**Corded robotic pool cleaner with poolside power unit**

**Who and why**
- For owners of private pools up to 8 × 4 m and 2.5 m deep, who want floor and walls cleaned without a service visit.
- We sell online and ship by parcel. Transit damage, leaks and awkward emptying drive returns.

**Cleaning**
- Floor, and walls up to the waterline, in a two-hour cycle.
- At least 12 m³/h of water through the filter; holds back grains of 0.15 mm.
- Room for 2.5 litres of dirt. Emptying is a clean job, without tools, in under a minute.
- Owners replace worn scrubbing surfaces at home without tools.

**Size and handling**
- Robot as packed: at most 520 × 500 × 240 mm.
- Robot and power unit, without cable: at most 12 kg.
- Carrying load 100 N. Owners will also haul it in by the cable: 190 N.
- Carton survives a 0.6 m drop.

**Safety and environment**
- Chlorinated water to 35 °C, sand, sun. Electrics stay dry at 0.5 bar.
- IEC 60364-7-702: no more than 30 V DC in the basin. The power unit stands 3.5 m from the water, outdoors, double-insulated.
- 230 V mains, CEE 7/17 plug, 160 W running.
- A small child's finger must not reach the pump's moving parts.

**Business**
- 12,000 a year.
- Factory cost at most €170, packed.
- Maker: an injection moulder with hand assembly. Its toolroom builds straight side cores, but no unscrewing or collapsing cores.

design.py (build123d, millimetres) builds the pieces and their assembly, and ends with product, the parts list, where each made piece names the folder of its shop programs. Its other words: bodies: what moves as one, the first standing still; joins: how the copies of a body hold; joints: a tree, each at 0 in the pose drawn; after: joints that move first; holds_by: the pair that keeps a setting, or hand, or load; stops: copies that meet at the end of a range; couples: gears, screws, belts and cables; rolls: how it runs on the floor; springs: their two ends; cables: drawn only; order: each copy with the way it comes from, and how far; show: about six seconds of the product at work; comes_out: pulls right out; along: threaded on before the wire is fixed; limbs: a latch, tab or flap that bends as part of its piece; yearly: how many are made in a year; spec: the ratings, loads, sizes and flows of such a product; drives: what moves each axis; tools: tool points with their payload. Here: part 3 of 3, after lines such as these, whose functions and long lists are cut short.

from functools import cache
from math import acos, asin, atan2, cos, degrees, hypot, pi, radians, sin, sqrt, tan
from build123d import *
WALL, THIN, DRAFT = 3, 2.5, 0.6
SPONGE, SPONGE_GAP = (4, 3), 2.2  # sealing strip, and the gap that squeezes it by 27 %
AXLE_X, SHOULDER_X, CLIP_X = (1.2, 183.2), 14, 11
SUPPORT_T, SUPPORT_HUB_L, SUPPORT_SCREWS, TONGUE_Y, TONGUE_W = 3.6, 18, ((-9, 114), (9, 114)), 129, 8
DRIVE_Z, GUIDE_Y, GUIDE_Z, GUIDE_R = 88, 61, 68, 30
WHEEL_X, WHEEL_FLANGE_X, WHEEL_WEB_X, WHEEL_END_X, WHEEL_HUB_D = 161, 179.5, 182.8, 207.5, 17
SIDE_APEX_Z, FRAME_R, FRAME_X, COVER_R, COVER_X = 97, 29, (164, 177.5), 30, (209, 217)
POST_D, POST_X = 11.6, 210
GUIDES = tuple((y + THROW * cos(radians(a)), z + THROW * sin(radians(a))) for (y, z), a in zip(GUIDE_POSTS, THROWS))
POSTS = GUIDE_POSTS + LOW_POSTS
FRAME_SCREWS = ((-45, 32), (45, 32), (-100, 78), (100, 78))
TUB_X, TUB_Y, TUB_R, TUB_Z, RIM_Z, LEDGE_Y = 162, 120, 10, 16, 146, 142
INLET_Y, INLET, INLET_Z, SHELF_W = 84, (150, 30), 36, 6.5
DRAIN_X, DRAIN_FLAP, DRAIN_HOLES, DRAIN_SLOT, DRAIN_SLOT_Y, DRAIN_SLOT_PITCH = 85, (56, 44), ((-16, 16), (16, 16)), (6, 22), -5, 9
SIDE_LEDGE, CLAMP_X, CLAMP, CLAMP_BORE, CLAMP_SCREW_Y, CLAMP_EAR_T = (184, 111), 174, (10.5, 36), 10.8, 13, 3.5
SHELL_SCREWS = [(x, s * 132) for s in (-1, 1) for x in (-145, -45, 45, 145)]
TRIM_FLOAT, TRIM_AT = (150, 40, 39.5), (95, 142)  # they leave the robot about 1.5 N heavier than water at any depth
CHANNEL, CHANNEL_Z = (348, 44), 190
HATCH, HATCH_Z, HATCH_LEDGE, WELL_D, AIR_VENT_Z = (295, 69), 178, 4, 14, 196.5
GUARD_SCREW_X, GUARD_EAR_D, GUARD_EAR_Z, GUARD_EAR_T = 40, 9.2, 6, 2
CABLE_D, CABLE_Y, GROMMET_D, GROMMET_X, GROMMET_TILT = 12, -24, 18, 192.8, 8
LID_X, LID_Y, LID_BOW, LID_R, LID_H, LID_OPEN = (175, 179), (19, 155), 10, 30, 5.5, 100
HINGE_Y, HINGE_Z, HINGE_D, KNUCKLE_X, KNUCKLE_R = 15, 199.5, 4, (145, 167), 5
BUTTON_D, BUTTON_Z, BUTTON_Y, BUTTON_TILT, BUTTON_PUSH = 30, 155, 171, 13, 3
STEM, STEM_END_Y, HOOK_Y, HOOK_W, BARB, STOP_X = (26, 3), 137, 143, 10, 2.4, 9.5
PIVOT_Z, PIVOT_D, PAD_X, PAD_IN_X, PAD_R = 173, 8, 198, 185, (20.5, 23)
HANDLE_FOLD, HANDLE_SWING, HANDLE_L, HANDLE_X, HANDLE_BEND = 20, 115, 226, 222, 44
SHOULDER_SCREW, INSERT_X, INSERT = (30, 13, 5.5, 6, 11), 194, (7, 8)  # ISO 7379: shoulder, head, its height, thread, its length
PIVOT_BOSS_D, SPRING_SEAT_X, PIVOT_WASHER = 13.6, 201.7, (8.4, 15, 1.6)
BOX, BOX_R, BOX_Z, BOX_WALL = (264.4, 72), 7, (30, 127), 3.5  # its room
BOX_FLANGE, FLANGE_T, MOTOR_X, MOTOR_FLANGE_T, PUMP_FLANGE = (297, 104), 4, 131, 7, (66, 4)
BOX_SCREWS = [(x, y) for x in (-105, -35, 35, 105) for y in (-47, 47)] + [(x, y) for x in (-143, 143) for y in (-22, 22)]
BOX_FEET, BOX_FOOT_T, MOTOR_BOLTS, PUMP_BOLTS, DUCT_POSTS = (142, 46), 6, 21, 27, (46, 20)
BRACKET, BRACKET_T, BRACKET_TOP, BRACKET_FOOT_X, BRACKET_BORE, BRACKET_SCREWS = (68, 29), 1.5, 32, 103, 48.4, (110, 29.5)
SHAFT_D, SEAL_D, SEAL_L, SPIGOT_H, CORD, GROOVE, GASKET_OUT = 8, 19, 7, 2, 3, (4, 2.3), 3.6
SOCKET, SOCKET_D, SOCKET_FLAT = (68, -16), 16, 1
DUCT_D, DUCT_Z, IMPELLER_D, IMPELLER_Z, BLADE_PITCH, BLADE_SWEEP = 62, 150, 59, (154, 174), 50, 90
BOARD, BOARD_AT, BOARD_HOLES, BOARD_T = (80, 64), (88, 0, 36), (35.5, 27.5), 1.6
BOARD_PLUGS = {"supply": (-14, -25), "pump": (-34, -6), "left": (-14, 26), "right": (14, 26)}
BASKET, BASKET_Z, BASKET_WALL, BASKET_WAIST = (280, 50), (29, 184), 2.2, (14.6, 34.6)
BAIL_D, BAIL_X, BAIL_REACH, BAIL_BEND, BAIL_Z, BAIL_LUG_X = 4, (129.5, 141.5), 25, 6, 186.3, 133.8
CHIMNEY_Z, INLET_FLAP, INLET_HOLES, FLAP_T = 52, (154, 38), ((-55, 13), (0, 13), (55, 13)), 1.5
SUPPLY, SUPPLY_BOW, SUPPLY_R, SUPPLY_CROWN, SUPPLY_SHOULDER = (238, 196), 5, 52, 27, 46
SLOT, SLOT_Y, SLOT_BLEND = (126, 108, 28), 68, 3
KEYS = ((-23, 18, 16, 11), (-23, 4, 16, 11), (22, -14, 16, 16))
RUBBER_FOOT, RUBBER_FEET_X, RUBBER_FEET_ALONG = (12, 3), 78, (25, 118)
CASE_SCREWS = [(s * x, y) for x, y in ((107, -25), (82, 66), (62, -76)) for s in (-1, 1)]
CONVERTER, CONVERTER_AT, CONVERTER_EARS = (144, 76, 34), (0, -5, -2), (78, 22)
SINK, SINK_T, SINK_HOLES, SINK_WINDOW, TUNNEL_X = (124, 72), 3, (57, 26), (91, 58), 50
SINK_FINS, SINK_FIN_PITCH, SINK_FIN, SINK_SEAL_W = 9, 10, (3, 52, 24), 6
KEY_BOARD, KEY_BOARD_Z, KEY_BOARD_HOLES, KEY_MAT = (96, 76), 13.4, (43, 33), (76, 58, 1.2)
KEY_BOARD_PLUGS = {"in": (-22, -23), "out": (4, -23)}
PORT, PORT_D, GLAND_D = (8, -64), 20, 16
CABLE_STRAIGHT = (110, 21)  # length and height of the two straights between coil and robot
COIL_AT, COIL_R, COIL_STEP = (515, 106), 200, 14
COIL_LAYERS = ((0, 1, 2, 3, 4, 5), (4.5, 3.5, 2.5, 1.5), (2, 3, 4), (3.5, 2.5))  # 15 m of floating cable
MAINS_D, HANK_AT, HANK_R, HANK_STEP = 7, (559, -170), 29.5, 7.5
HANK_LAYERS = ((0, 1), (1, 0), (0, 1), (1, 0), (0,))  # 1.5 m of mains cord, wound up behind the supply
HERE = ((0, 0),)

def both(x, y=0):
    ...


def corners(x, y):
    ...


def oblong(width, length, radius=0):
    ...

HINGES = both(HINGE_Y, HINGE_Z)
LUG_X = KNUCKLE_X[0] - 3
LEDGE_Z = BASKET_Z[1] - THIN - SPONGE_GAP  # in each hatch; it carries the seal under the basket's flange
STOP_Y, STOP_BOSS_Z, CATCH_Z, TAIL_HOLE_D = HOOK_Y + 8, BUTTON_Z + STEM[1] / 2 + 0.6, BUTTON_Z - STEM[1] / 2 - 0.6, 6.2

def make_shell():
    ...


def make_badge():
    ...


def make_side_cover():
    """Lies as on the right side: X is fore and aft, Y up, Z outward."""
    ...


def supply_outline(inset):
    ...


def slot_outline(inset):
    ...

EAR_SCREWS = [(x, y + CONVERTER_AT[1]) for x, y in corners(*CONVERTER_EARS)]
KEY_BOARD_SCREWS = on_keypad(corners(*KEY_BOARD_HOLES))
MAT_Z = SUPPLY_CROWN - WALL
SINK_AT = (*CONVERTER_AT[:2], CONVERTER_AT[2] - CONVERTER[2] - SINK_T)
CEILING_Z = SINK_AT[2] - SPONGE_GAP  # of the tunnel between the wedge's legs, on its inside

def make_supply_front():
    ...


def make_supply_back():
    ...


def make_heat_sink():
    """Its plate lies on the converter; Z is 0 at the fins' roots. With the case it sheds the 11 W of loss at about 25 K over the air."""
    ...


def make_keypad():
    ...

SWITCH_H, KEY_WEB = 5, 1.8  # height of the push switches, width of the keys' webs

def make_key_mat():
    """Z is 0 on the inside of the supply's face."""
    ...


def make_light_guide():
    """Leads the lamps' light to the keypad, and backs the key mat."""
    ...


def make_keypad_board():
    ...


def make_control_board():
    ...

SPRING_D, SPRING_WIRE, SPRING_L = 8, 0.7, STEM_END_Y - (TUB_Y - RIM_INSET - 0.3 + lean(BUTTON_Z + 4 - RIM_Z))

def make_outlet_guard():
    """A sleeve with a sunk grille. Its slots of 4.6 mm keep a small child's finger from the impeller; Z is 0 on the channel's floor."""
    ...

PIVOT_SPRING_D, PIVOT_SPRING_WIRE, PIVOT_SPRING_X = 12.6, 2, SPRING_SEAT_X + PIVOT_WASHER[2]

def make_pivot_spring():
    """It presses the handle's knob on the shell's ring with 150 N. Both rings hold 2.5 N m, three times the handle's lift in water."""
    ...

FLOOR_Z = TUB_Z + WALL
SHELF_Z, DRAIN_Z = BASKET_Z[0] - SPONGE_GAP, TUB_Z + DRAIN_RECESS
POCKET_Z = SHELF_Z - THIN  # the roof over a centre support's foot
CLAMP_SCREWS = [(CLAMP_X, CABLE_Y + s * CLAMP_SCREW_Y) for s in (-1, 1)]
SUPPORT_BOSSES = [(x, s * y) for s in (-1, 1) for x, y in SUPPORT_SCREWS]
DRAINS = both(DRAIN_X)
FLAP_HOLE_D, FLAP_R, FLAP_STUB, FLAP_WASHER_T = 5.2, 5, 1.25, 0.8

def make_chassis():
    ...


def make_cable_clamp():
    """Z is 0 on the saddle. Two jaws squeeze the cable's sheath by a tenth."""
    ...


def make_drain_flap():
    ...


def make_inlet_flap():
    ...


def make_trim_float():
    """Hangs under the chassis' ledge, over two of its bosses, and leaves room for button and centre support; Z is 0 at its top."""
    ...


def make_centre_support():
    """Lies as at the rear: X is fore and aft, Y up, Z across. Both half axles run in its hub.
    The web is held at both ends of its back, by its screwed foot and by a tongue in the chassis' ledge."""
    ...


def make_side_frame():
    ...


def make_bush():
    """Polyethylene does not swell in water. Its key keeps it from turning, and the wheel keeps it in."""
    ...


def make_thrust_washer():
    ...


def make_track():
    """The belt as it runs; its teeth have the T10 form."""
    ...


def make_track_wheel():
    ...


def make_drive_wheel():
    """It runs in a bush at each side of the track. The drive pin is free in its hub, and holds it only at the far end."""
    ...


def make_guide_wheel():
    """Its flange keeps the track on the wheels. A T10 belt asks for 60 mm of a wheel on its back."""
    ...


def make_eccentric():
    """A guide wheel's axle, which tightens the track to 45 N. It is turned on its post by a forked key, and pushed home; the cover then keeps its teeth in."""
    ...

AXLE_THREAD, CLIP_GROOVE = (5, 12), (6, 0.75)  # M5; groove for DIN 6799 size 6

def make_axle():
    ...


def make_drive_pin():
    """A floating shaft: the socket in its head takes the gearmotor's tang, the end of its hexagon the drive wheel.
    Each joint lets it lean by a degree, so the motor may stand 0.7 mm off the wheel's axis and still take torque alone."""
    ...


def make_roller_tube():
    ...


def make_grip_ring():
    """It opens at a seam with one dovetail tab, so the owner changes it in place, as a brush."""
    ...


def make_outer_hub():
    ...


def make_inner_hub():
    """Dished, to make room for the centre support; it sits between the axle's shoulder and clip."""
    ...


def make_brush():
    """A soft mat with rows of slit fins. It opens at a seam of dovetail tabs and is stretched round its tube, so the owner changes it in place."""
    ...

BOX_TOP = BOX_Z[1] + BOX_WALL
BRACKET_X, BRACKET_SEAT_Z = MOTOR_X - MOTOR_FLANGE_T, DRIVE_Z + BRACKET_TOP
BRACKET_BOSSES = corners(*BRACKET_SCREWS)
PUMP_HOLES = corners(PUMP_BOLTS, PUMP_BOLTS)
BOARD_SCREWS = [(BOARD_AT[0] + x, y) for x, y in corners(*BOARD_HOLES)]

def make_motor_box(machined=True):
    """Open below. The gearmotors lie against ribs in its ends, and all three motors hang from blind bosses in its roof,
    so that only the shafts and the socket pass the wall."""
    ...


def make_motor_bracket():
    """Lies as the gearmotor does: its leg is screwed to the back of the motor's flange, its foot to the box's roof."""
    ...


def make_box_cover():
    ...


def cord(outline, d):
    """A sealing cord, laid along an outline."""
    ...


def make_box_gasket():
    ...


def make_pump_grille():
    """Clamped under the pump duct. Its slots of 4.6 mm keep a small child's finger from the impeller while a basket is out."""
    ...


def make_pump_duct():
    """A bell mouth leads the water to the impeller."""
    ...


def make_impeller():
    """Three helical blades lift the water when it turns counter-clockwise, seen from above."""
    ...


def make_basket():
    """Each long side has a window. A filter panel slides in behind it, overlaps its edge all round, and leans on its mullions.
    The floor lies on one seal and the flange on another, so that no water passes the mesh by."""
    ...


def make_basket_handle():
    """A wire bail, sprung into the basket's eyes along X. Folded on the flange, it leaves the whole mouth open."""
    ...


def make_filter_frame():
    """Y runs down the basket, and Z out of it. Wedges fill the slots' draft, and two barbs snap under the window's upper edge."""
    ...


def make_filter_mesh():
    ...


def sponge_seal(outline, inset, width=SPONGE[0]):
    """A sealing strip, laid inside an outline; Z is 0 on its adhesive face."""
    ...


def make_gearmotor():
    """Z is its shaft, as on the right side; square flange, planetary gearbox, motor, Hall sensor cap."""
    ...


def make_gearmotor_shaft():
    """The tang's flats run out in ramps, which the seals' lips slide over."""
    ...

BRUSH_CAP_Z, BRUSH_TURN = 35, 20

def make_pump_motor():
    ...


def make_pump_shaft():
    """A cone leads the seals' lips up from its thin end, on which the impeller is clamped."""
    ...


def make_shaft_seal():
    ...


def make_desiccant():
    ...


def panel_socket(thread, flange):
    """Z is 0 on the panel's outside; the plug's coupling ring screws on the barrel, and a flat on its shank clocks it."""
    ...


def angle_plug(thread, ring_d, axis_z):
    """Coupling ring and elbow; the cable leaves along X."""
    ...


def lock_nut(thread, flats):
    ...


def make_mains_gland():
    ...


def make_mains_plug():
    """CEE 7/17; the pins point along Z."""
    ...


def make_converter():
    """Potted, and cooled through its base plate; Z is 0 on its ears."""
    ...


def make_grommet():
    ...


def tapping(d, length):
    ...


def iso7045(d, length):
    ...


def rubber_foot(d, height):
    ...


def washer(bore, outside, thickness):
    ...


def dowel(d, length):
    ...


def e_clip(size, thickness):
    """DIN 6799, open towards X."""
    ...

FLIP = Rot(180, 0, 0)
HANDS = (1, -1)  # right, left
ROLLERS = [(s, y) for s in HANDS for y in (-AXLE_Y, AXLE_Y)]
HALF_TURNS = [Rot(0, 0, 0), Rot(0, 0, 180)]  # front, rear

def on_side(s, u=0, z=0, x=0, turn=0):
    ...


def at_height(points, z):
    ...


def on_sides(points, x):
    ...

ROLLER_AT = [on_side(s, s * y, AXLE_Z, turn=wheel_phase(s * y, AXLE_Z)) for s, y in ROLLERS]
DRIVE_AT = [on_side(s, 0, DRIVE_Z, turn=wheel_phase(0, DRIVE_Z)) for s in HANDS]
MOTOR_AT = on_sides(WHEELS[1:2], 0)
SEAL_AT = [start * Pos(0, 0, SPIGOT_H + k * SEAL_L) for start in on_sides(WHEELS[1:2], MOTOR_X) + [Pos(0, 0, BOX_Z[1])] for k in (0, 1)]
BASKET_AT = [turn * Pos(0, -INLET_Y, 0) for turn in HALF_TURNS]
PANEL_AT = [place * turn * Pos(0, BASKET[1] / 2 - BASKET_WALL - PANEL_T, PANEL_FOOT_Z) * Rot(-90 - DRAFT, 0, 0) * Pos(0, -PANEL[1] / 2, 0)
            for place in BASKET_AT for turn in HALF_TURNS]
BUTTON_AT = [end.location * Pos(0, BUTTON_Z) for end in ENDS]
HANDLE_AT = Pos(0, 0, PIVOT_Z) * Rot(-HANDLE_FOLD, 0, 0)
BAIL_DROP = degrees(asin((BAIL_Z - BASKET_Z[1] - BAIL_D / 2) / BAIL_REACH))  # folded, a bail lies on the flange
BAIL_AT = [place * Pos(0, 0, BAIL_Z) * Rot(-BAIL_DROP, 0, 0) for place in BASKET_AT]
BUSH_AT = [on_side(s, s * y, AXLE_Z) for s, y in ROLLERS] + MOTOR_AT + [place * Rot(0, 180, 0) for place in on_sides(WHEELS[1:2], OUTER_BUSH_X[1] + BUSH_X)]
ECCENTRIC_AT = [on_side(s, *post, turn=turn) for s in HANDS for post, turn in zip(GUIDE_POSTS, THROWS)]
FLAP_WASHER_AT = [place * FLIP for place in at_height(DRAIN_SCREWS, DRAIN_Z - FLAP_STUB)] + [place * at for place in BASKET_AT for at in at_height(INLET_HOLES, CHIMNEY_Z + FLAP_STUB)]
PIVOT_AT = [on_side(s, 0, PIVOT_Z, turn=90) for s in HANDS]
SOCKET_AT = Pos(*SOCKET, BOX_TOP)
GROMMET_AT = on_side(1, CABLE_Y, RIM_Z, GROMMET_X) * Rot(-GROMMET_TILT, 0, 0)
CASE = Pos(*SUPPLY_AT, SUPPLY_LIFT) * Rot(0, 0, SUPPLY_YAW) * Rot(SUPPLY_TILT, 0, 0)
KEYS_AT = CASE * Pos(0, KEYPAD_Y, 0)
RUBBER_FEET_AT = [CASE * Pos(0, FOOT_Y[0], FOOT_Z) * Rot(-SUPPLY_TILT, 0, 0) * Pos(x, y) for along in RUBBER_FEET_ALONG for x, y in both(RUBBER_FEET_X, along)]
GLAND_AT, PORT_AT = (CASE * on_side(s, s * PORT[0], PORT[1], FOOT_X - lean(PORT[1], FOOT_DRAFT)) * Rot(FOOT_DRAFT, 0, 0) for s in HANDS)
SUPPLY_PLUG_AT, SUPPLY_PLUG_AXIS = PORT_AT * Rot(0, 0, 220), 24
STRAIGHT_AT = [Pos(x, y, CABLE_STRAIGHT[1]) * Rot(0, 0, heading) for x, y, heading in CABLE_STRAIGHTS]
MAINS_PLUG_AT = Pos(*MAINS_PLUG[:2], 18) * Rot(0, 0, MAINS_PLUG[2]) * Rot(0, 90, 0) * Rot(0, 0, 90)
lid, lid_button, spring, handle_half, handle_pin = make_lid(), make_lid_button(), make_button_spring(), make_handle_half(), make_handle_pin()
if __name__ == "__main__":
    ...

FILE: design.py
    side_frame, side_cover, track, track_wheel, guide_wheel = make_side_frame(), make_side_cover(), make_track(), make_track_wheel(), make_guide_wheel()
    bush, thrust_washer, drive_pin, axle, support = make_bush(), make_thrust_washer(), make_drive_pin(), make_axle(), make_centre_support()
    tube, brush, grip_ring, outer_hub, inner_hub = make_roller_tube(), make_brush(), make_grip_ring(), make_outer_hub(), make_inner_hub()
    gearmotor, gearmotor_shaft, bracket, seal = make_gearmotor(), make_gearmotor_shaft(), make_motor_bracket(), make_shaft_seal()
    drive_wheel, eccentric, pivot_spring, foot = make_drive_wheel(), make_eccentric(), make_pivot_spring(), rubber_foot(*RUBBER_FOOT)
    basket, basket_handle, filter_frame, mesh = make_basket(), make_basket_handle(), make_filter_frame(), make_filter_mesh()
    inlet_flap, drain_flap, trim_float = make_inlet_flap(), make_drain_flap(), make_trim_float()
    hatch_seal, inlet_seal = sponge_seal(oblong(*HATCH, 6), HATCH_LEDGE - SPONGE[0]), sponge_seal(oblong(*INLET, 6), 1 - SHELF_W)
    screw_42, screw_42_long, screw_35, screw_35_short = tapping(4.2, 13), tapping(4.2, 19), tapping(3.5, 13), tapping(3.5, 9.5)
    screw_29, screw_29_short, m3, m4, m5 = tapping(2.9, 9.5), tapping(2.9, 6.5), iso7045(3, 8), iso7045(4, 8), iso7045(5, 10)
    axle_clip, hinge_pin, stop_pin, insert = e_clip(6, 0.7), dowel(HINGE_D, 40), dowel(3, 20), washer(SHOULDER_SCREW[3], *INSERT)
    axle_washer, pivot_washer, flap_washer, case_washer = washer(5.3, 15, 1.2), washer(*PIVOT_WASHER), washer(3.2, 9, FLAP_WASHER_T), washer(3.7, 7, 0.5)
    assembly = Compound(children=[
        Location() * make_chassis(),  # Chassis-1
        *[place * drain_flap for place in at_height(DRAINS, DRAIN_Z - FLAP_T)],  # Drain flap
        *[place * flap_washer for place in FLAP_WASHER_AT],  # Flap washer
        *[place * Pos(0, 0, FLAP_WASHER_T) * screw_29_short for place in FLAP_WASHER_AT],  # Flap screw
        *[turn * place * trim_float for turn in HALF_TURNS for place in at_height(both(*TRIM_AT), RIM_Z - WALL)],  # Trim float
        *[place * Pos(0, 0, SHELF_Z) * inlet_seal for place in BASKET_AT],  # Inlet seal
        *[on_side(s) * support for s in (-1, 1)],  # Centre support
        *[place * FLIP * screw_35 for place in at_height(SUPPORT_BOSSES, POCKET_Z - SUPPORT_T)],  # Support screw
        Location() * make_motor_box(),  # Motor box-1
        Location() * make_box_cover(),  # Box cover-1
        Pos(0, 0, BOX_Z[0] - GROOVE[1] / 2) * make_box_gasket(),  # Box gasket-1
        *[place * FLIP * screw_35 for place in at_height(BOX_SCREWS, BOX_Z[0] - FLANGE_T)],  # Box screw
        *[place * screw_42_long for place in at_height(corners(*BOX_FEET), BOX_Z[0] + BOX_FOOT_T)],  # Unit screw
        *[place * gearmotor for place in MOTOR_AT],  # Gearmotor
        *[place * gearmotor_shaft for place in DRIVE_AT],  # Gearmotor shaft
        Location() * make_pump_motor(),  # Pump motor-1
        Location() * make_pump_shaft(),  # Pump shaft-1
        *[place * bracket for place in MOTOR_AT],  # Motor bracket
        *[place * at * FLIP * m4 for place in MOTOR_AT for at in at_height(corners(MOTOR_BOLTS, MOTOR_BOLTS), BRACKET_X - BRACKET_T)],  # Motor screw
        *[place * FLIP * screw_35_short for place in at_height(BRACKET_BOSSES, BRACKET_SEAT_Z - BRACKET_T)],  # Bracket screw
        *[place * FLIP * screw_35 for place in at_height(PUMP_HOLES, BOX_Z[1] - PUMP_FLANGE[1])],  # Pump screw
        *[place * seal for place in SEAL_AT],  # Shaft seal
        Pos(BOARD_AT) * make_control_board(),  # Control board-1
        *[place * screw_29 for place in at_height(BOARD_SCREWS, BOARD_AT[2] + BOARD_T)],  # Board screw
        Pos(-BOARD_AT[0], 0, BOX_Z[0]) * make_desiccant(),  # Desiccant-1
        SOCKET_AT * panel_socket(SOCKET_D, 22),  # Box socket-1
        SOCKET_AT * Pos(0, 0, -BOX_WALL - 4) * lock_nut(SOCKET_D, 22),  # Box socket nut-1
        SOCKET_AT * angle_plug(SOCKET_D, 22, RIM_Z - BOX_TOP),  # Box plug-1
        Pos(CLAMP_X, CABLE_Y, RIM_Z) * make_cable_clamp(),  # Cable clamp-1
        *[place * screw_42 for place in at_height(CLAMP_SCREWS, RIM_Z + CLAMP_EAR_T)],  # Clamp screw
        Location() * make_impeller(),  # Impeller-1
        Pos(0, 0, IMPELLER_Z[1]) * iso7045(3, 10),  # Impeller screw-1
        Location() * make_pump_grille(),  # Pump grille-1
        Location() * make_pump_duct(),  # Pump duct-1
        *[place * screw_35 for place in at_height(corners(*DUCT_POSTS), DUCT_Z + THIN)],  # Duct screw
        *[place * axle for place in ROLLER_AT],  # Axle
        *[place * inner_hub for place in ROLLER_AT],  # Inner hub
        *[place * Pos(0, 0, CLIP_X + 0.03) * axle_clip for place in ROLLER_AT],  # Axle clip
        *[place * tube for place in ROLLER_AT],  # Roller tube
        *[place * grip_ring for place in ROLLER_AT],  # Grip ring
        *[place * brush for place in ROLLER_AT],  # Brush
        *[place * outer_hub for place in ROLLER_AT],  # Outer hub
        *[place * thrust_washer for place in ROLLER_AT],  # Thrust washer
        *[on_side(s) * side_frame for s in HANDS],  # Side frame
        *[place * screw_42 for place in on_sides(FRAME_SCREWS, FRAME_X[1])],  # Frame screw
        *[place * bush for place in BUSH_AT],  # Bush
        *[place * track_wheel for place in ROLLER_AT],  # Track wheel
        *[place * drive_wheel for place in DRIVE_AT],  # Drive wheel
        *[place * Pos(0, 0, AXLE_X[1]) * axle_washer for place in ROLLER_AT],  # Axle washer
        *[place * Pos(0, 0, AXLE_X[1] + 1.2) * m5 for place in ROLLER_AT],  # Axle screw
        *[place * drive_pin for place in DRIVE_AT],  # Drive pin
        *[on_side(s) * track for s in HANDS],  # Track
        *[place * eccentric for place in ECCENTRIC_AT],  # Eccentric
        *[place * guide_wheel for place in on_sides(GUIDES, 0)],  # Guide wheel
        *[on_side(s) * side_cover for s in HANDS],  # Side cover
        *[place * screw_42 for place in on_sides(POSTS, POST_X + THIN)],  # Cover screw
        Location() * make_shell(),  # Shell-1
        *[place * Pos(0, 0, LEDGE_Z) * hatch_seal for place in BASKET_AT],  # Hatch seal
        *[place * screw_42 for place in at_height(SHELL_SCREWS, RIM_Z + WALL)],  # Shell screw
        GROMMET_AT * make_grommet(),  # Grommet-1
        Pos(0, 0, CHANNEL_Z) * make_outlet_guard(),  # Outlet guard-1
        *[place * screw_29 for place in at_height(both(GUARD_SCREW_X), CHANNEL_Z + GUARD_EAR_Z + GUARD_EAR_T)],  # Guard screw
        *[place * lid_button for place in BUTTON_AT],  # Lid button
        *[place * Pos(0, 0, STEM_END_Y - SPRING_L) * spring for place in BUTTON_AT],  # Button spring
        *[place * stop_pin for place in at_height(corners(STOP_X, STOP_Y), BUTTON_Z - 3)],  # Stop pin
        *[turn * lid for turn in HALF_TURNS],  # Lid
        Location() * make_badge(),  # Badge-1
        *[place * hinge_pin for place in on_sides(HINGES, LUG_X - 2)],  # Hinge pin
        *[HANDLE_AT * Rot(0, turn, 0) * handle_half for turn in (0, 180)],  # Handle half
        *[place * Pos(0, 0, INSERT_X + SHOULDER_SCREW[0]) * handle_pin for place in PIVOT_AT],  # Handle pin
        *[place * Pos(0, 0, PIVOT_SPRING_X) * pivot_spring for place in PIVOT_AT],  # Pivot spring
        *[place * Pos(0, 0, SPRING_SEAT_X) * pivot_washer for place in PIVOT_AT],  # Pivot washer
        *[place * Pos(0, 0, INSERT_X - INSERT[1]) * insert for place in PIVOT_AT],  # Pivot insert
        *[place * basket for place in BASKET_AT],  # Basket
        *[place * Pos(0, 0, CHIMNEY_Z) * inlet_flap for place in BASKET_AT],  # Inlet flap
        *[place * filter_frame for place in PANEL_AT],  # Filter frame
        *[place * mesh for place in PANEL_AT],  # Filter mesh
        *[place * basket_handle for place in BAIL_AT],  # Basket handle
        CASE * make_supply_front(),  # Supply front-1
        CASE * make_supply_back(),  # Supply back-1
        CASE * Pos(0, 0, -2.7) * cord(supply_outline(2.35), 1.8),  # Rim cord-1
        CASE * Pos(0, SLOT_Y, -2.7) * cord(slot_outline(-2.35), 1.8),  # Slot cord-1
        *[CASE * place * FLIP * case_washer for place in at_height(CASE_SCREWS, -WALL)],  # Case washer
        *[CASE * place * FLIP * screw_35 for place in at_height(CASE_SCREWS, -WALL - 0.5)],  # Case screw
        KEYS_AT * Pos(0, 0, SUPPLY_CROWN - 1) * make_keypad(),  # Keypad-1
        KEYS_AT * Pos(0, 0, MAT_Z) * make_key_mat(),  # Key mat-1
        KEYS_AT * Pos(0, 0, MAT_Z) * make_light_guide(),  # Light guide-1
        KEYS_AT * Pos(0, 0, KEY_BOARD_Z) * make_keypad_board(),  # Keypad board-1
        *[CASE * place * FLIP * screw_29 for place in at_height(KEY_BOARD_SCREWS, KEY_BOARD_Z)],  # Keypad screw
        CASE * Pos(CONVERTER_AT) * make_converter(),  # Converter-1
        CASE * Pos(SINK_AT) * make_heat_sink(),  # Heat sink-1
        *[CASE * Pos(SINK_AT) * place * FLIP * m3 for place in at_height(corners(*SINK_HOLES), 0)],  # Sink screw
        CASE * Pos(*SINK_AT[:2], CEILING_Z) * sponge_seal(oblong(*SINK_WINDOW, 3), -SINK_SEAL_W - 0.5, SINK_SEAL_W),  # Sink seal-1
        *[place * foot for place in RUBBER_FEET_AT],  # Rubber foot
        *[CASE * place * FLIP * screw_35 for place in at_height(EAR_SCREWS, CONVERTER_AT[2] - 2)],  # Converter screw
        PORT_AT * panel_socket(PORT_D, 30),  # Supply socket-1
        PORT_AT * Pos(0, 0, -WALL - 4) * lock_nut(PORT_D, 24),  # Supply socket nut-1
        SUPPLY_PLUG_AT * angle_plug(PORT_D, 32, SUPPLY_PLUG_AXIS),  # Supply plug-1
        GLAND_AT * make_mains_gland(),  # Mains gland-1
        GLAND_AT * Pos(0, 0, -WALL - 4) * lock_nut(GLAND_D, 19),  # Gland nut-1
        MAINS_PLUG_AT * make_mains_plug(),  # Mains plug-1
    ])


# ---------------------------------------------------------------- the product
def point(place, x=0, y=0, z=0):
    return [round(v, 2) for v in (place * Pos(x, y, z)).position]


def way(place, x=0, y=0, z=0):
    return [round(v, 4) for v in (place * Pos(x, y, z)).position - place.position]


def copies(name, *numbers):
    return [f"{name}-{k}" for k in numbers]


def first(name, count, start=1):
    return copies(name, *range(start, start + count))


def put(what, come=None, travel=30, **more):
    step = {"put": [what] if isinstance(what, str) else what, **more}
    return {**step, "from": come, "travel": travel} if come else step


def made(name, material, finish, **more):
    return {name: {"folder": name.lower().replace(" ", "_"), "material": material, "finish": finish, **more}}


def bought(name, what, finish=None, material=None, grams=None, **more):
    return {name: {"bought": what, **{k: v for k, v in (("finish", finish), ("material", material), ("grams", grams)) if v}, **more}}


def thread(d, pitch, z0, z1, at=HERE, male=False):
    return [{"male": male, "d": d, "pitch": pitch, "from": [x, y, z0], "to": [x, y, z1]} for x, y in at]


BLUE, BLACK, WHITE, CREAM, GREY = "#2b86e0 plastic", "#17181c plastic", "#e6e8ee plastic", "#ddd5ac plastic", "#8a8f98 plastic"
A4 = "stainless steel 316"
GEARMOTOR = "planetary gear motor 24 V 20 W 70:1 45 rpm with Hall sensor"
PUMP_MOTOR = "DC motor 63 mm 24 V 75 W 2800 rpm with two ball bearings and a square flange"
UP, DOWN = [0, 0, 1], [0, 0, -1]
ROLLER_NAMES = ["right front roller", "right rear roller", "left front roller", "left rear roller"]
ROLLER_PIECES = ["Axle", "Inner hub", "Axle clip", "Roller tube", "Grip ring", "Brush", "Outer hub", "Track wheel", "Axle washer", "Axle screw"]
BASKET_PIECES = {"Basket": 1, "Inlet flap": 1, "Filter frame": 2, "Filter mesh": 2}
DRIVE_NAMES, END_NAMES = ["right drive", "left drive"], ["front", "rear"]
GUIDE_NAMES = ["right front guide", "right rear guide", "left rear guide", "left front guide"]

SCREWS = {"Support screw": "3.5x13", "Box screw": "3.5x13", "Unit screw": "4.2x19", "Board screw": "2.9x9.5", "Clamp screw": "4.2x13", "Duct screw": "3.5x13", "Frame screw": "4.2x13",
          "Cover screw": "4.2x13", "Shell screw": "4.2x13", "Bracket screw": "3.5x9.5", "Case screw": "3.5x13", "Keypad screw": "2.9x9.5", "Converter screw": "3.5x13",
          "Flap screw": "2.9x6.5", "Guard screw": "2.9x9.5", "Pump screw": "3.5x13"}

pieces = [
    made("Shell", "ASA", BLUE), made("Lid", "ASA", BLUE), made("Badge", "ASA", WHITE), made("Lid button", "acetal (POM)", BLUE),
    made("Button spring", "stainless steel 304", "stainless steel"), made("Outlet guard", "ASA", BLUE), made("Handle half", "ASA", BLUE), made("Cable clamp", "PA6-GF30", BLACK),
    made("Pivot spring", "stainless steel 304", "stainless steel"), made("Chassis", "ABS", BLACK), made("Side frame", "ABS", BLACK), made("Side cover", "ASA", "#c9cdd6 plastic"), made("Centre support", "acetal (POM)", BLACK),
    made("Drain flap", "rubber EPDM", "black rubber"), made("Inlet flap", "rubber EPDM", "black rubber"), made("Trim float", "foam", BLACK),
    made("Track wheel", "acetal (POM)", CREAM), made("Drive wheel", "acetal (POM)", CREAM), made("Guide wheel", "acetal (POM)", CREAM),
    made("Eccentric", "HDPE", BLACK), made("Bush", "HDPE", BLACK), made("Thrust washer", "acetal (POM)", BLACK),
    made("Axle", A4, "stainless steel", threads=thread(AXLE_THREAD[0], 0.8, AXLE_X[1], AXLE_X[1] - AXLE_THREAD[1])), made("Drive pin", A4, "stainless steel"),
    made("Roller tube", "ABS", GREY), made("Outer hub", "ABS", WHITE), made("Inner hub", "ABS", GREY), made("Brush", "TPE", "#101114 plastic"), made("Grip ring", "foam", "#4a505c plastic"),
    made("Motor box", "PBT-GF30", BLACK), made("Box cover", "PBT-GF30", BLACK), made("Box gasket", "rubber NBR", "black rubber"), made("Pump duct", "ABS", BLUE), made("Pump grille", "ABS", BLUE), made("Impeller", "PA6-GF30", CREAM),
    made("Control board", "FR4", "green"), made("Keypad board", "FR4", "green"), made("Motor bracket", "aluminium 5052-H32", "aluminium"), made("Heat sink", "aluminium A380", "black paint"),
    made("Basket", "PP", WHITE), made("Basket handle", A4, "stainless steel", flexible=True), made("Filter frame", "PP", GREY),
    made("Supply front", "PC-ABS V0", "#cfd5e2 plastic"), made("Supply back", "PC-ABS V0", "#cfd5e2 plastic"), made("Keypad", "PC", "#4a7fa6 plastic"), made("Key mat", "rubber EPDM", "#d8c93c plastic"),
    made("Light guide", "PC", "#b9d3dc plastic"),
    bought("Gearmotor", GEARMOTOR, "aluminium", "steel", 600, threads=thread(4, 0.7, BRACKET_X, MOTOR_X, corners(MOTOR_BOLTS, MOTOR_BOLTS))),
    bought("Gearmotor shaft", GEARMOTOR, "stainless steel", A4, 17),
    bought("Pump motor", PUMP_MOTOR, "zinc steel", "steel", 1000),
    bought("Pump shaft", PUMP_MOTOR, "stainless steel", A4, 50, threads=thread(3, 0.5, IMPELLER_Z[1] - 3, IMPELLER_Z[1] - 14)),
    bought("Shaft seal", "twin-lip shaft seal 8x19x7 with stainless spring", "black rubber", "rubber NBR", 2),
    bought("Track", "PU timing belt 25 T10/970 with aramid cords and 1 mm backing", CREAM, "TPU", 105),
    bought("Filter mesh", "polyester filter mesh 100 micron", "white", "fabric", 5),
    bought("Desiccant", "desiccant pack 25 g", "#d9a566 paint", "card", 25),
    bought("Box socket", "panel socket M16 3-pole IP68 15 A, keyed, with face seal", BLACK, "PA6", 10, threads=thread(SOCKET_D, 1.5, 0, -10, male=True) + thread(SOCKET_D, 1.5, 3, 9, male=True)),
    bought("Box socket nut", "lock nut M16x1.5", BLACK, "PA6", 2, threads=thread(SOCKET_D, 1.5, 0, 4)),
    bought("Box plug", "angle plug M16 3-pole IP68 15 A, keyed, with coupling ring", WHITE, "PA6", 18, threads=thread(SOCKET_D, 1.5, 3, 9)),
    bought("Supply socket", "panel socket M20 3-pole IP68 15 A, keyed, with face seal", BLACK, "PA6", 14, threads=thread(PORT_D, 1.5, 0, -10, male=True) + thread(PORT_D, 1.5, 3, 9, male=True)),
    bought("Supply socket nut", "lock nut M20x1.5", BLACK, "PA6", 3, threads=thread(PORT_D, 1.5, 0, 4)),
    bought("Supply plug", "angle plug M20 3-pole IP68 15 A, keyed, with coupling ring", BLACK, "PA6", 30, threads=thread(PORT_D, 1.5, 3, 9)),
    bought("Mains gland", "GLAND M16", BLACK), bought("Gland nut", "lock nut M16x1.5", BLACK, "PA6", 2, threads=thread(GLAND_D, 1.5, 0, 4)),
    bought("Mains plug", "mains plug CEE 7/17 230 V 16 A, class II", BLACK, "PVC", 45),
    bought("Converter", "potted power supply 230 V to 24 V 240 W, 150 % for 3 s, 93 % efficient, class II, with insulated base plate, fuse and thermal cut-out", "#2a2c30 plastic", "PC V0", 680,
           threads=thread(3, 0.5, -CONVERTER[2], 7 - CONVERTER[2], corners(*SINK_HOLES))),
    bought("Rim cord", "sealing cord 1.8 mm", WHITE, "silicone", 2), bought("Slot cord", "sealing cord 1.8 mm", WHITE, "silicone", 1),
    bought("Grommet", "rubber grommet 12 x 18 with bend guard", "#2b86e0 plastic", "rubber EPDM", 3), bought("Rubber foot", "FOOT 12x3"),
    *(bought(name, "self-adhesive sealing strip 4 x 3, EPDM sponge with half-closed cells, 5 kPa", "black rubber", "foam", grams) for name, grams in (("Hatch seal", 1), ("Inlet seal", 0.6))),
    bought("Sink seal", "self-adhesive sealing strip 6 x 3, EPDM sponge with closed cells", "black rubber", "foam", 0.8),
    bought("Handle pin", "shoulder screw ISO 7379 8 x 30 M6 A4 with locking patch", "stainless steel", A4, 19, threads=thread(SHOULDER_SCREW[3], 1, -SHOULDER_SCREW[0], -SHOULDER_SCREW[0] - SHOULDER_SCREW[4], male=True)),
    bought("Pivot insert", "knurled heat-set insert M6 x 8 A4", "stainless steel", A4, 0.7, threads=thread(SHOULDER_SCREW[3], 1, INSERT[1], 0)),
    bought("Flap washer", "washer ISO 7093 M3 A4", "stainless steel", A4, 0.3), bought("Case washer", "nylon sealing washer M3.5", WHITE, "PA6", 0.1),
    bought("Hinge pin", "hinge pin 4 x 40 A4 with 10 mm of straight knurl at one end", "stainless steel", A4, 4), bought("Stop pin", "grooved pin ISO 8741 3 x 20 A4", "stainless steel", A4, 1.1),
    *(bought(name, f"pan head screw ISO 7045 M{d} x {length} A4 with locking patch", "stainless steel", A4, threads=thread(d, pitch, 0, -length, male=True))
      for name, d, pitch, length in (("Impeller screw", 3, 0.5, 10), ("Sink screw", 3, 0.5, 8), ("Motor screw", 4, 0.7, 8), ("Axle screw", 5, 0.8, 10))),
    bought("Pivot washer", "washer ISO 7092 M8 A4", "stainless steel", A4, 1.5), bought("Axle washer", "washer ISO 7093 M5 A4", "stainless steel", A4, 1.5),
    bought("Axle clip", "DIN6799 6", "stainless steel", A4),
    *(bought(name, f"TAPPING {size}", "stainless steel", A4) for name, size in SCREWS.items()),
]


def coil(d, at, outer, step, layers, start, stop):
    """A cable as it lies, counter-clockwise; in each layer, how many steps each turn lies inside the outermost."""
    turns = [(outer - step * steps, n) for n, layer in enumerate(layers, 1) for steps in layer]
    places, last = [], len(turns) - 1
    for k in range(10 * last + 1 + stop // 36):
        (r0, n0), (r1, n1) = turns[min(k // 10, last)], turns[min(k // 10 + 1, last)]
        r, layer, angle = r0 + (r1 - r0) * (k % 10) / 10, n0 + (n1 - n0) * (k % 10) / 10, radians(start + 36 * k)
        places.append(["frame", [round(at[0] + r * cos(angle), 1), round(at[1] + r * sin(angle), 1), round(d * (1.15 * layer - 0.6), 1)], [round(-sin(angle), 3), round(cos(angle), 3), 0]])
    return places


def lead(d, finish, *places):
    return {"d": d, "finish": finish, "through": [["frame", list(at), list(heading)] for at, heading in places]}


def along(place, at, heading):
    return point(place, *at), way(place, *heading)


def board_plug(name, x=0, y=0):
    return (BOARD_AT[0] + BOARD_PLUGS[name][0] + x, BOARD_PLUGS[name][1] + y, BOARD_AT[2] + BOARD_T), UP


def looped(y, *places):
    """Places along a long wall of the motor box: across, height and heading."""
    return [((x, y, z), (round(cos(radians(a)), 3), 0, round(sin(radians(a)), 3))) for x, z, a in places]


def motor_cap(s):
    return (s * (MOTOR_X - 88.5), 17, DRIVE_Z), (-0.2 * s, -1, 0)


def key_plug(name, x, heading):
    return along(KEYS_AT, (KEY_BOARD_PLUGS[name][0] + x, KEY_BOARD_PLUGS[name][1], KEY_BOARD_Z - 2), (0, heading, 0))


CORE_D, CORES, LOOP_Y = 2.6, ("red plastic", "black plastic", "yellow plastic"), 30  # plus, minus, data
HOLDER = (44 * cos(radians(BRUSH_TURN)), 44 * sin(radians(BRUSH_TURN)), BRUSH_CAP_Z + 5)
floating_cable = lead(CABLE_D, "#1f5fd0 plastic", along(SUPPLY_PLUG_AT, (28, 0, SUPPLY_PLUG_AXIS), (1, 0, 0)), ((390, -56, 12), (1, -0.15, -0.2)))
floating_cable["through"] += coil(CABLE_D, COIL_AT, COIL_R, COIL_STEP, COIL_LAYERS, 251, 89) + lead(
    CABLE_D, "", ((704, 72, 38), (1, 0.15, -0.2)), ((760, 26, 21), (0.05, -1, 0)), *(along(STRAIGHT_AT[1], (s * CABLE_STRAIGHT[0] / 2, 0, 0), (-1, 0, 0)) for s in (1, 0, -1)),
    *(along(STRAIGHT_AT[0], (s * CABLE_STRAIGHT[0] / 2, 0, 0), (-1, 0, 0)) for s in (1, 0, -1)), ((335, -66, 50), (-1, 0.4, 0.5)),
    along(GROMMET_AT, (0, 0, 14), (0, 0, -1)), ((CLAMP_X, CABLE_Y, RIM_Z), (-1, 0, 0)), ((TUB_X - 5, CABLE_Y, RIM_Z), (-1, 0, 0)), ((SOCKET[0] + 23, SOCKET[1], RIM_Z), (-1, 0, 0)))["through"]
mains_cord = lead(MAINS_D, "black rubber", along(CASE, (66, PORT[0], SINK_AT[2] + SINK_T), (0, 0, -1)), along(GLAND_AT, (0, 0, -5), (0, 0, 1)), along(GLAND_AT, (0, 0, 25), (0, 0, 1)),
                  ((557, -227, 21), (1, 0.6, -0.7)))
mains_cord["through"] += coil(MAINS_D, HANK_AT, HANK_R, HANK_STEP, HANK_LAYERS, -10, 144) + lead(
    MAINS_D, "", ((512, -163, 33), (-1, -0.05, -0.25)), along(MAINS_PLUG_AT, (0, 0, -48), (0, 0, 1)))["through"]

# Rails and leads:
#   230 V, 0.7 A running and 1.1 A at most: mains plug, cord, gland, converter (fused, class II).
#   24 V, 10 A, and 15 A for 3 s: converter, keypad board (the power key and the timer switch it off there), supply socket, floating cable of 2 x 2.5 mm2
#     and a data core, box socket, control board (10 A slow fuse). The robot takes 6.2 A running, 9.2 A with both tracks blocked, and 13 A with the pump at its peak too.
#   3.3 V, 20 mA: a regulator on each board, for controllers, lamps, tilt sensor and Hall sensors.
#   Each gearmotor, 1.2 A and 2.5 A at peak: its own bridge driver, limited to 2.7 A, by a five-core lead that also serves its Hall sensor.
#   Pump motor, 3.8 A and 7.6 A at peak: a transistor with a freewheel diode, by a lead to each brush. A shunt and the controller's comparator
#     end each pulse at 7.6 A, and the pump is stopped if that lasts a second. There are no brakes.
#   Each lead in the motor box has a loop of 100 mm or more, so that it is plugged in while the cover lies beside the box.
cables = [
    floating_cable,
    mains_cord,
    *(lead(CORE_D, colour, along(CASE, (x - 22, CONVERTER_AT[1] - CONVERTER[1] / 2, -12), (0, -1, 0)), along(CASE, (x - 22, -56, 0), (0, 0, 1)), key_plug("in", x, 1))
      for x, colour in zip((2, -2), CORES)),
    *(lead(CORE_D, colour, key_plug("out", x, -1), along(CASE, (x + 4, -54 - x, -4), (0, 0, -1)), along(CASE, (-14, -54 - x, -24), (-1, 0, 0)), along(CASE, (-50, -54 - x, -24), (-1, 0, 0)),
           along(CASE, (-68 - x, -36, -46), (0, 1, -0.7)), along(CASE, (-67 - x, -9, PORT[1]), (0, 1, 0)), along(PORT_AT, (x, 0, -14), (0, 0, 1)))
      for x, colour in zip((-4, 0, 4), CORES)),
    *(lead(CORE_D, colour, board_plug("supply", 4 * k), *looped(-LOOP_Y + 3 * k, (90, 56 - 3 * k, 0), (104, 56, 0), (116, 68, 90), (104, 80, 180), (52, 80, 180), (40, 92, 90), (52, 104, 0)),
           ((SOCKET[0] - 3 * k, SOCKET[1], BOX_TOP - 14), (0, 0.6, 1)))
      for k, colour in zip((-1, 0, 1), CORES)),
    lead(CORE_D, CORES[1], board_plug("pump", y=2), ((66, -4, 58), (1, 0, 0)), ((108, -4, 58), (1, 0, 0)), ((118, 6, 58), (0, 1, 0)), ((108, 16, 58), (-1, 0, 0)), ((64, 18, 56), (-1, 0, -0.3)),
         (HOLDER, (-1, -0.3, -0.8))),
    lead(CORE_D, CORES[0], board_plug("pump", y=-2), ((46, -18, 58), (-0.7, -0.7, 0)), ((22, -30, 58), (-1, -0.3, 0)), ((0, -33.6, 58), (-1, 0, 0)), ((-40, -31, 58), (-1, 0, 0)), ((-90, -31, 56), (-1, 0, 0)),
         ((-100, -21, 52), (0, 1, -0.2)), ((-90, -11, 48), (1, 0, -0.1)), ((-HOLDER[0], -HOLDER[1], HOLDER[2]), (1, 0.1, -0.3))),
    lead(4, "grey rubber", board_plug("right"), *looped(LOOP_Y, (86, 53, 180), (71, 68, 90), (86, 83, 0), (100, 83, 0), (115, 98, 90), (100, 113, 180), (58, 92, 210)), motor_cap(1)),
    lead(4, "grey rubber", board_plug("left"), *looped(LOOP_Y, (58, 54, 180)), *looped(LOOP_Y + 3.2, (16, 39, 188), (-16, 39, 172)),
         *looped(LOOP_Y, (-60, 56, 165), (-100, 64, 165), (-114, 88, 90), (-96, 106, 0), (-58, 92, -25)), motor_cap(-1)),
]

CASE_OUT, CASE_IN = way(CASE, z=1), way(CASE, z=-1)
order = [
    {"group": "box cover", "steps": [put("Box cover-1"), put("Control board-1", UP), put(first("Board screw", 4), UP), put("Desiccant-1", UP), put("Box gasket-1", UP)]},
    *({"group": f"gearmotor {n}", "steps": [put([f"Gearmotor-{n}", f"Gearmotor shaft-{n}"]), put(f"Motor bracket-{n}", [-s, 0, 0], 100), put(first("Motor screw", 4, 4 * n - 3), [-s, 0, 0], 100)]}
      for n, s in enumerate(HANDS, 1)),
    {"group": "motor unit", "steps": [
        put("Motor box-1"), put("Box socket-1", UP), put("Box socket nut-1", DOWN, 110),
        *(step for n, s in enumerate(HANDS, 1) for step in (
            put(f"@gearmotor {n}", path=[[-s * 28, 0, 0], [0, 0, -110]]), put(f"Shaft seal-{2 * n - 1}", [s, 0, 0]), put(f"Shaft seal-{2 * n}", [s, 0, 0]))),
        put(first("Bracket screw", 4), DOWN, 110),
        put(["Pump motor-1", "Pump shaft-1"], DOWN, 150), put(first("Pump screw", 4), DOWN, 110), put("Shaft seal-5", UP, 50), put("Shaft seal-6", UP, 50),
        put("@box cover", DOWN), put(first("Box screw", len(BOX_SCREWS)), DOWN),
        put("Pump grille-1", UP), put("Impeller-1", UP), put("Impeller screw-1", UP), put("Pump duct-1", UP), put(first("Duct screw", 4), UP, 50)]},
    put("Chassis-1"), put(first("Drain flap", 2), DOWN), put(first("Flap washer", 4), DOWN), put(first("Flap screw", 4), DOWN), put(first("Inlet seal", 2), UP, 130),
    put(first("Trim float", 4), DOWN, 140),
    put(first("Centre support", 2), DOWN, 140), put(first("Support screw", 4), DOWN), put("@motor unit", UP, 140), put(first("Unit screw", 4), UP, 140),
    put("Box plug-1", UP, 70), put("Cable clamp-1", UP), put(first("Clamp screw", 2), UP),
]
for n, (place, (s, _)) in enumerate(zip(ROLLER_AT, ROLLERS), 1):
    out = [s, 0, 0]
    order += [{"group": f"roller {n}", "steps": [
        put(f"Axle-{n}"), put(f"Inner hub-{n}", [-s, 0, 0], 40), put(f"Axle clip-{n}", path=[way(place, x=-11), [-s * 20, 0, 0]]),
        *(put(f"{name}-{n}", out, 180) for name in ("Roller tube", "Grip ring", "Outer hub"))]}, put(f"@roller {n}", out, 200)]
for k, s in enumerate(HANDS):
    out, ends = [s, 0, 0], (2 * k + 1, 2 * k + 2)
    order += [
        put(f"Drive pin-{k + 1}", out, 70), put(copies("Thrust washer", *ends), out), put(f"Side frame-{k + 1}", out, 60), put(first("Frame screw", 4, 4 * k + 1), out, 50),
        put(copies("Bush", *ends, k + 5), out, 50), put([*copies("Track wheel", *ends), f"Drive wheel-{k + 1}"], out, 60),
        put(copies("Axle washer", *ends), out, 40), put(copies("Axle screw", *ends), out, 50),
        put(f"Track-{k + 1}", out, 40), put(copies("Eccentric", *ends), out, 40), put(copies("Guide wheel", *ends), out, 40),
        put(f"Bush-{k + 7}", out), put(f"Side cover-{k + 1}", out), put(first("Cover screw", 4, 4 * k + 1), out)]
order += [
    *(put(c, in_place="wound") for c in first("Brush", 4)),
    {"group": "handle", "steps": [put("Handle half-2"), put("Handle half-1", way(HANDLE_AT, z=1))]},
    *({"group": f"pivot {n}", "steps": [put(f"Handle pin-{n}"), put(f"Pivot spring-{n}", [-s, 0, 0], 45), put(f"Pivot washer-{n}", [-s, 0, 0])]} for n, s in enumerate(HANDS, 1)),
    {"group": "shell", "steps": [
        put("Shell-1"), put(first("Hatch seal", 2), UP), *(put(f"Pivot insert-{n}", [s, 0, 0]) for n, s in enumerate(HANDS, 1)),
        *(step for n, s in ((1, -1), (2, 1)) for step in (put(f"Button spring-{n}", [0, s, 0], 70), put(f"Lid button-{n}", [0, s, 0], 70))),
        put(first("Stop pin", 4), UP, 60), put("@handle", [0, 0.8, 0.6], 250), *(put(f"@pivot {n}", [s, 0, 0], 55) for n, s in enumerate(HANDS, 1))]},
    put("@shell", UP, 160), put(first("Shell screw", len(SHELL_SCREWS)), UP, 70), put("Grommet-1", [1, 0, 0]), put("Outlet guard-1", UP), put(first("Guard screw", 2), UP),
    *({"group": f"panel {n}", "steps": [put(f"Filter frame-{n}"), put(f"Filter mesh-{n}", way(place, z=-1))]} for n, place in enumerate(PANEL_AT, 1)),
]
for n, s in ((1, -1), (2, 1)):
    order += [
        {"group": f"basket {n}", "steps": [put(f"Basket-{n}"), put(f"Inlet flap-{n}", UP, 140), *(put(first(name, 3, 3 * n + 2), UP, 150) for name in ("Flap washer", "Flap screw")),
                                           *(put(f"@panel {k}", way(PANEL_AT[k - 1], y=-1), 160) for k in (2 * n - 1, 2 * n)), put(f"Basket handle-{n}", UP)]},
        put(f"@basket {n}", UP, 190), put(f"Lid-{n}", UP, 70, aside={f"Lid button-{n}": [0, -s * BUTTON_PUSH, 0]})]
order += [
    put(first("Hinge pin", 2), [1, 0, 0], 100), put(first("Hinge pin", 2, 3), [-1, 0, 0], 100), put("Badge-1", UP),
    {"group": "supply back", "steps": [
        put("Supply back-1"), put("Supply socket-1", way(PORT_AT, z=1), 50), put("Supply socket nut-1", path=[way(PORT_AT, z=-15), way(CASE, z=90)]),
        put("Mains gland-1", way(GLAND_AT, z=1), 50), put("Gland nut-1", path=[way(GLAND_AT, z=-10), way(CASE, z=90)]), put(["Rim cord-1", "Slot cord-1"], CASE_OUT),
        put("Sink seal-1", CASE_OUT, 50), put(first("Rubber foot", 4), DOWN)]},
    {"group": "supply", "steps": [
        put("Supply front-1"), put("Keypad-1", CASE_OUT), put("Key mat-1", CASE_IN, 40), put("Light guide-1", CASE_IN, 40), put("Keypad board-1", CASE_IN), put(first("Keypad screw", 4), CASE_IN),
        put("Converter-1", CASE_IN), put(first("Converter screw", 4), CASE_IN, 60), put("Heat sink-1", CASE_IN), put(first("Sink screw", 4), CASE_IN), put("@supply back", CASE_IN, 80),
        *(put(first(name, len(CASE_SCREWS)), CASE_IN, 120) for name in ("Case washer", "Case screw")),
        put("Supply plug-1", way(PORT_AT, z=1), 40)]},
    put("Mains plug-1", UP), put("@supply", UP),  # the grommet is threaded on the cable before its plugs are moulded on
]

FLAP_ROOT_Y, DRAIN_ROOT_Y, BAIL_SWING = INLET_HOLES[0][1] - 5, DRAIN_HOLES[0][1] - 5, round(180 + 2 * BAIL_DROP, 1)
product = {
    "name": "Robotic pool cleaner",
    "yearly": 12000,
    "pieces": {name: words for piece in pieces for name, words in piece.items()},
    "bodies": {
        "frame": ["Chassis-1"],
        **{name: [f"{piece}-{n}" for piece in ROLLER_PIECES] for n, name in enumerate(ROLLER_NAMES, 1)},
        **{name: [f"Gearmotor shaft-{n}", f"Drive pin-{n}", f"Drive wheel-{n}"] for n, name in enumerate(DRIVE_NAMES, 1)},
        **{name: [f"Guide wheel-{n}"] for n, name in enumerate(GUIDE_NAMES, 1)},
        "impeller": ["Pump shaft-1", "Impeller-1", "Impeller screw-1"],
        "handle": first("Handle half", 2),
        "front lid": ["Lid-1", "Badge-1"], "rear lid": ["Lid-2"],
        **{f"{end} {body}": [f"{piece}-{n}"] for n, end in enumerate(END_NAMES, 1) for body, piece in (("button", "Lid button"), ("bail", "Basket handle"))},
        **{f"{end} basket": [c for name, count in BASKET_PIECES.items() for c in first(name, count, count * k + 1)]
           + first("Flap washer", 3, 3 * k + 5) + first("Flap screw", 3, 3 * k + 5) for k, end in enumerate(END_NAMES)},
    },
    "joins": [
        ["Handle half-1", "Handle half-2", "weld"],
        ["Badge-1", "Lid-1", "glue"], ["Keypad-1", "Supply front-1", "glue"], ["Desiccant-1", "Box cover-1", "glue"],
        ["Key mat-1", "Supply front-1", "glue"],  # all round, which seals the keys' holes
        *([f"{name}-{n}", on, "glue"] for n in (1, 2) for name, on in (("Hatch seal", "Shell-1"), ("Inlet seal", "Chassis-1"))),
        *([c, "Supply back-1", "glue"] for c in ["Sink seal-1", *first("Rubber foot", 4)]),
        ["Grommet-1", "Shell-1", "snap"],
        *([c, "Shell-1", "press"] for c in first("Hinge pin", 4) + first("Stop pin", 4) + first("Pivot insert", 2)),
        *([c, "Motor box-1", "press"] for c in first("Shaft seal", 6)),
        *([f"{name}-{n}", f"Roller tube-{n}", how] for n in range(1, 5) for name, how in (("Inner hub", "glue"), ("Brush", "press"), ("Grip ring", "press"))),
        *([f"Filter mesh-{n}", f"Filter frame-{n}", "weld"] for n in range(1, 5)),  # polyester does not weld to PP: the frame is melted into its weave
        *([f"Filter frame-{n}", f"Basket-{(n + 1) // 2}", "snap"] for n in range(1, 5)),
        *([c, "Chassis-1", "glue"] for c in first("Trim float", 4)),
    ],
    "joints": [
        *({"name": name, "type": "hinge", "on": "frame", "moves": name, "at": point(place, z=WHEEL_FLANGE_X), "axis": [1, 0, 0]}
          for name, place in zip(DRIVE_NAMES + ROLLER_NAMES + GUIDE_NAMES, DRIVE_AT + ROLLER_AT + on_sides(GUIDES, 10))),
        {"name": "impeller", "type": "hinge", "on": "frame", "moves": "impeller", "at": [0, 0, BOX_Z[1]], "axis": UP},
        {"name": "handle", "type": "hinge", "on": "frame", "moves": "handle", "at": [0, 0, PIVOT_Z], "axis": [1, 0, 0], "range": [0, HANDLE_SWING], "holds_by": ["Handle half-1", "Shell-1"]},
        *(joint for end, s in zip(END_NAMES, (-1, 1)) for joint in (
            {"name": f"{end} button", "type": "slide", "on": "frame", "moves": f"{end} button", "at": [0, s * STOP_Y, BUTTON_Z], "axis": [0, -s, 0], "range": [0, BUTTON_PUSH]},
            {"name": f"{end} lid", "type": "hinge", "on": "frame", "moves": f"{end} lid", "at": [0, s * HINGE_Y, HINGE_Z], "axis": [s, 0, 0], "range": [0, LID_OPEN],
             "after": {f"{end} button": BUTTON_PUSH}, "holds_by": "hand"},
            {"name": f"{end} basket", "type": "slide", "on": "frame", "moves": f"{end} basket", "at": [0, s * INLET_Y, BASKET_Z[0]], "axis": UP, "range": [0, 180], "comes_out": True, "holds_by": "hand",
             "after": {f"{end} button": BUTTON_PUSH, f"{end} lid": LID_OPEN}},
            {"name": f"{end} bail", "type": "hinge", "on": f"{end} basket", "moves": f"{end} bail", "at": [0, s * INLET_Y, BAIL_Z], "axis": [-s, 0, 0], "range": [0, BAIL_SWING], "holds_by": "hand",
             "after": {f"{end} button": BUTTON_PUSH, f"{end} lid": LID_OPEN}})),
    ],
    "stops": [
        {"joint": "handle", "at": 0, "between": ["Handle half-2", "Shell-1"]}, {"joint": "handle", "at": HANDLE_SWING, "between": ["Handle half-1", "Shell-1"]},
        *(stop for n, end in enumerate(END_NAMES, 1) for stop in (
            *({"joint": f"{end} lid", "at": at, "between": [f"Lid-{n}", "Shell-1"]} for at in (0, LID_OPEN)),
            *({"joint": f"{end} bail", "at": at, "between": [f"Basket handle-{n}", f"Basket-{n}"]} for at in (0, BAIL_SWING)),
            *({"joint": f"{end} button", "at": at, "between": [f"Lid button-{n}", f"Stop pin-{2 * n}"]} for at in (0, BUTTON_PUSH)))),
    ],
    "couples": [
        *({"follows": name, "drive": DRIVE_NAMES[k // 2], "between": [f"Track wheel-{k + 1}", f"Drive wheel-{k // 2 + 1}"], "belt": f"Track-{k // 2 + 1}"} for k, name in enumerate(ROLLER_NAMES)),
        *({"follows": name, "drive": DRIVE_NAMES[k // 2], "between": [f"Guide wheel-{k + 1}", f"Drive wheel-{k // 2 + 1}"], "belt": f"Track-{k // 2 + 1}", "crossed": True} for k, name in enumerate(GUIDE_NAMES)),
    ],
    "drives": [
        *({"joint": name, "by": [f"Gearmotor-{n}", f"Gearmotor shaft-{n}"], "rated": 2.5, "peak": 5, "speed": 270} for n, name in enumerate(DRIVE_NAMES, 1)),
        {"joint": "impeller", "by": ["Pump motor-1", "Pump shaft-1"], "rated": 0.25, "peak": 0.5, "speed": 16800},
    ],
    "tools": [{"on": f"Basket-{n}", "at": [0, s * INLET_Y, CHIMNEY_Z], "payload_kg": 0.5} for n, s in ((1, -1), (2, 1))],
    "rolls": {"along": [0, -1, 0], "wheels": [[name, f"Brush-{n}"] for n, name in enumerate(ROLLER_NAMES, 1)], "driven_by": ROLLER_NAMES[0]},
    "limbs": [
        *({"name": f"{end} inlet flap", "of": f"Inlet flap-{n}", "box": [[-INLET_FLAP[0], -INLET_FLAP[1], -1], [INLET_FLAP[0], FLAP_ROOT_Y, 3]],
           "at": point(place, 0, FLAP_ROOT_Y, CHIMNEY_Z + FLAP_T), "axis": way(place, x=-1), "range": [0, 60]}
          for n, (end, place) in enumerate(zip(END_NAMES, BASKET_AT), 1)),
        *({"name": f"{hand} drain flap", "of": f"Drain flap-{n}", "box": [[-DRAIN_FLAP[0], -DRAIN_FLAP[1], -1], [DRAIN_FLAP[0], DRAIN_ROOT_Y, 3]],
           "at": [0, DRAIN_ROOT_Y, DRAIN_Z - FLAP_T], "axis": [1, 0, 0], "range": [0, 20]}
          for n, hand in enumerate(("left", "right"), 1)),
        *({"name": f"{name} key", "of": "Key mat-1", "box": [[x - w / 2 - 0.1, y - h / 2 - 0.1, -5], [x + w / 2 + 0.1, y + h / 2 + 0.1, 6]], "at": point(KEYS_AT, x, y + h / 2 + KEY_WEB, MAT_Z),
           "axis": way(KEYS_AT, x=1), "range": [0, round(degrees(0.5 / (h / 2 + KEY_WEB)), 1)]} for name, (x, y, w, h) in zip(("time", "mode", "power"), KEYS)),
    ],
    "springs": [{"copy": f"Button spring-{n}", "from": ["frame", point(place, z=STEM_END_Y - SPRING_L)], "to": [f"{end} button", point(place, z=STEM_END_Y)]}
                for n, (end, place) in enumerate(zip(END_NAMES, BUTTON_AT), 1)],
    "cables": cables,
    "order": order,
    "show": [
        {"move": {"impeller": 360, "front inlet flap": 45, "rear inlet flap": 45}, "seconds": 0.3, "steady": True},
        {"move": {"right drive": 360, "left drive": 360, "impeller": 1800}, "seconds": 1.3, "steady": True},
        {"move": {"right drive": 0, "left drive": 0, "impeller": 3240}, "seconds": 1.3, "steady": True},
        {"move": {"front inlet flap": 0, "rear inlet flap": 0, "front button": BUTTON_PUSH, "rear button": BUTTON_PUSH}, "seconds": 0.3},
        {"move": {"front lid": LID_OPEN, "rear lid": LID_OPEN}, "seconds": 0.7},
        {"move": {"front bail": 90}, "seconds": 0.3},
        {"move": {"front basket": 140}, "seconds": 0.6},
        {"move": {"front basket": 0}, "seconds": 0.5},
        {"move": {"front bail": 0}, "seconds": 0.2},
        {"move": {"front lid": 0, "rear lid": 0}, "seconds": 0.5},
        {"move": {"front button": 0, "rear button": 0, "handle": HANDLE_SWING}, "seconds": 0.8},
    ],
    "spec": {
        "grams": 10600, "volts": 230, "watts": 160,
        "loads": [{"in": "Motor box-1", "bar": 0.5}, *({"joint": name, "newton_metres": 2.5} for name in DRIVE_NAMES), *({"joint": f"{end} button", "newtons": 100} for end in END_NAMES),
                  {"joint": "handle", "newtons": 100}, {"on": "Cable clamp-1", "newtons": 190, "way": [1, 0, 0]}],
        "flows": [{"of": "water", "bar": 0.05, "in": [0, s * INLET_Y, FLOOR_Z], "out": [25, 6, CHANNEL_Z + 1], "open": {f"{end} inlet flap": 60}} for end, s in zip(END_NAMES, (-1, 1))],
    },
}
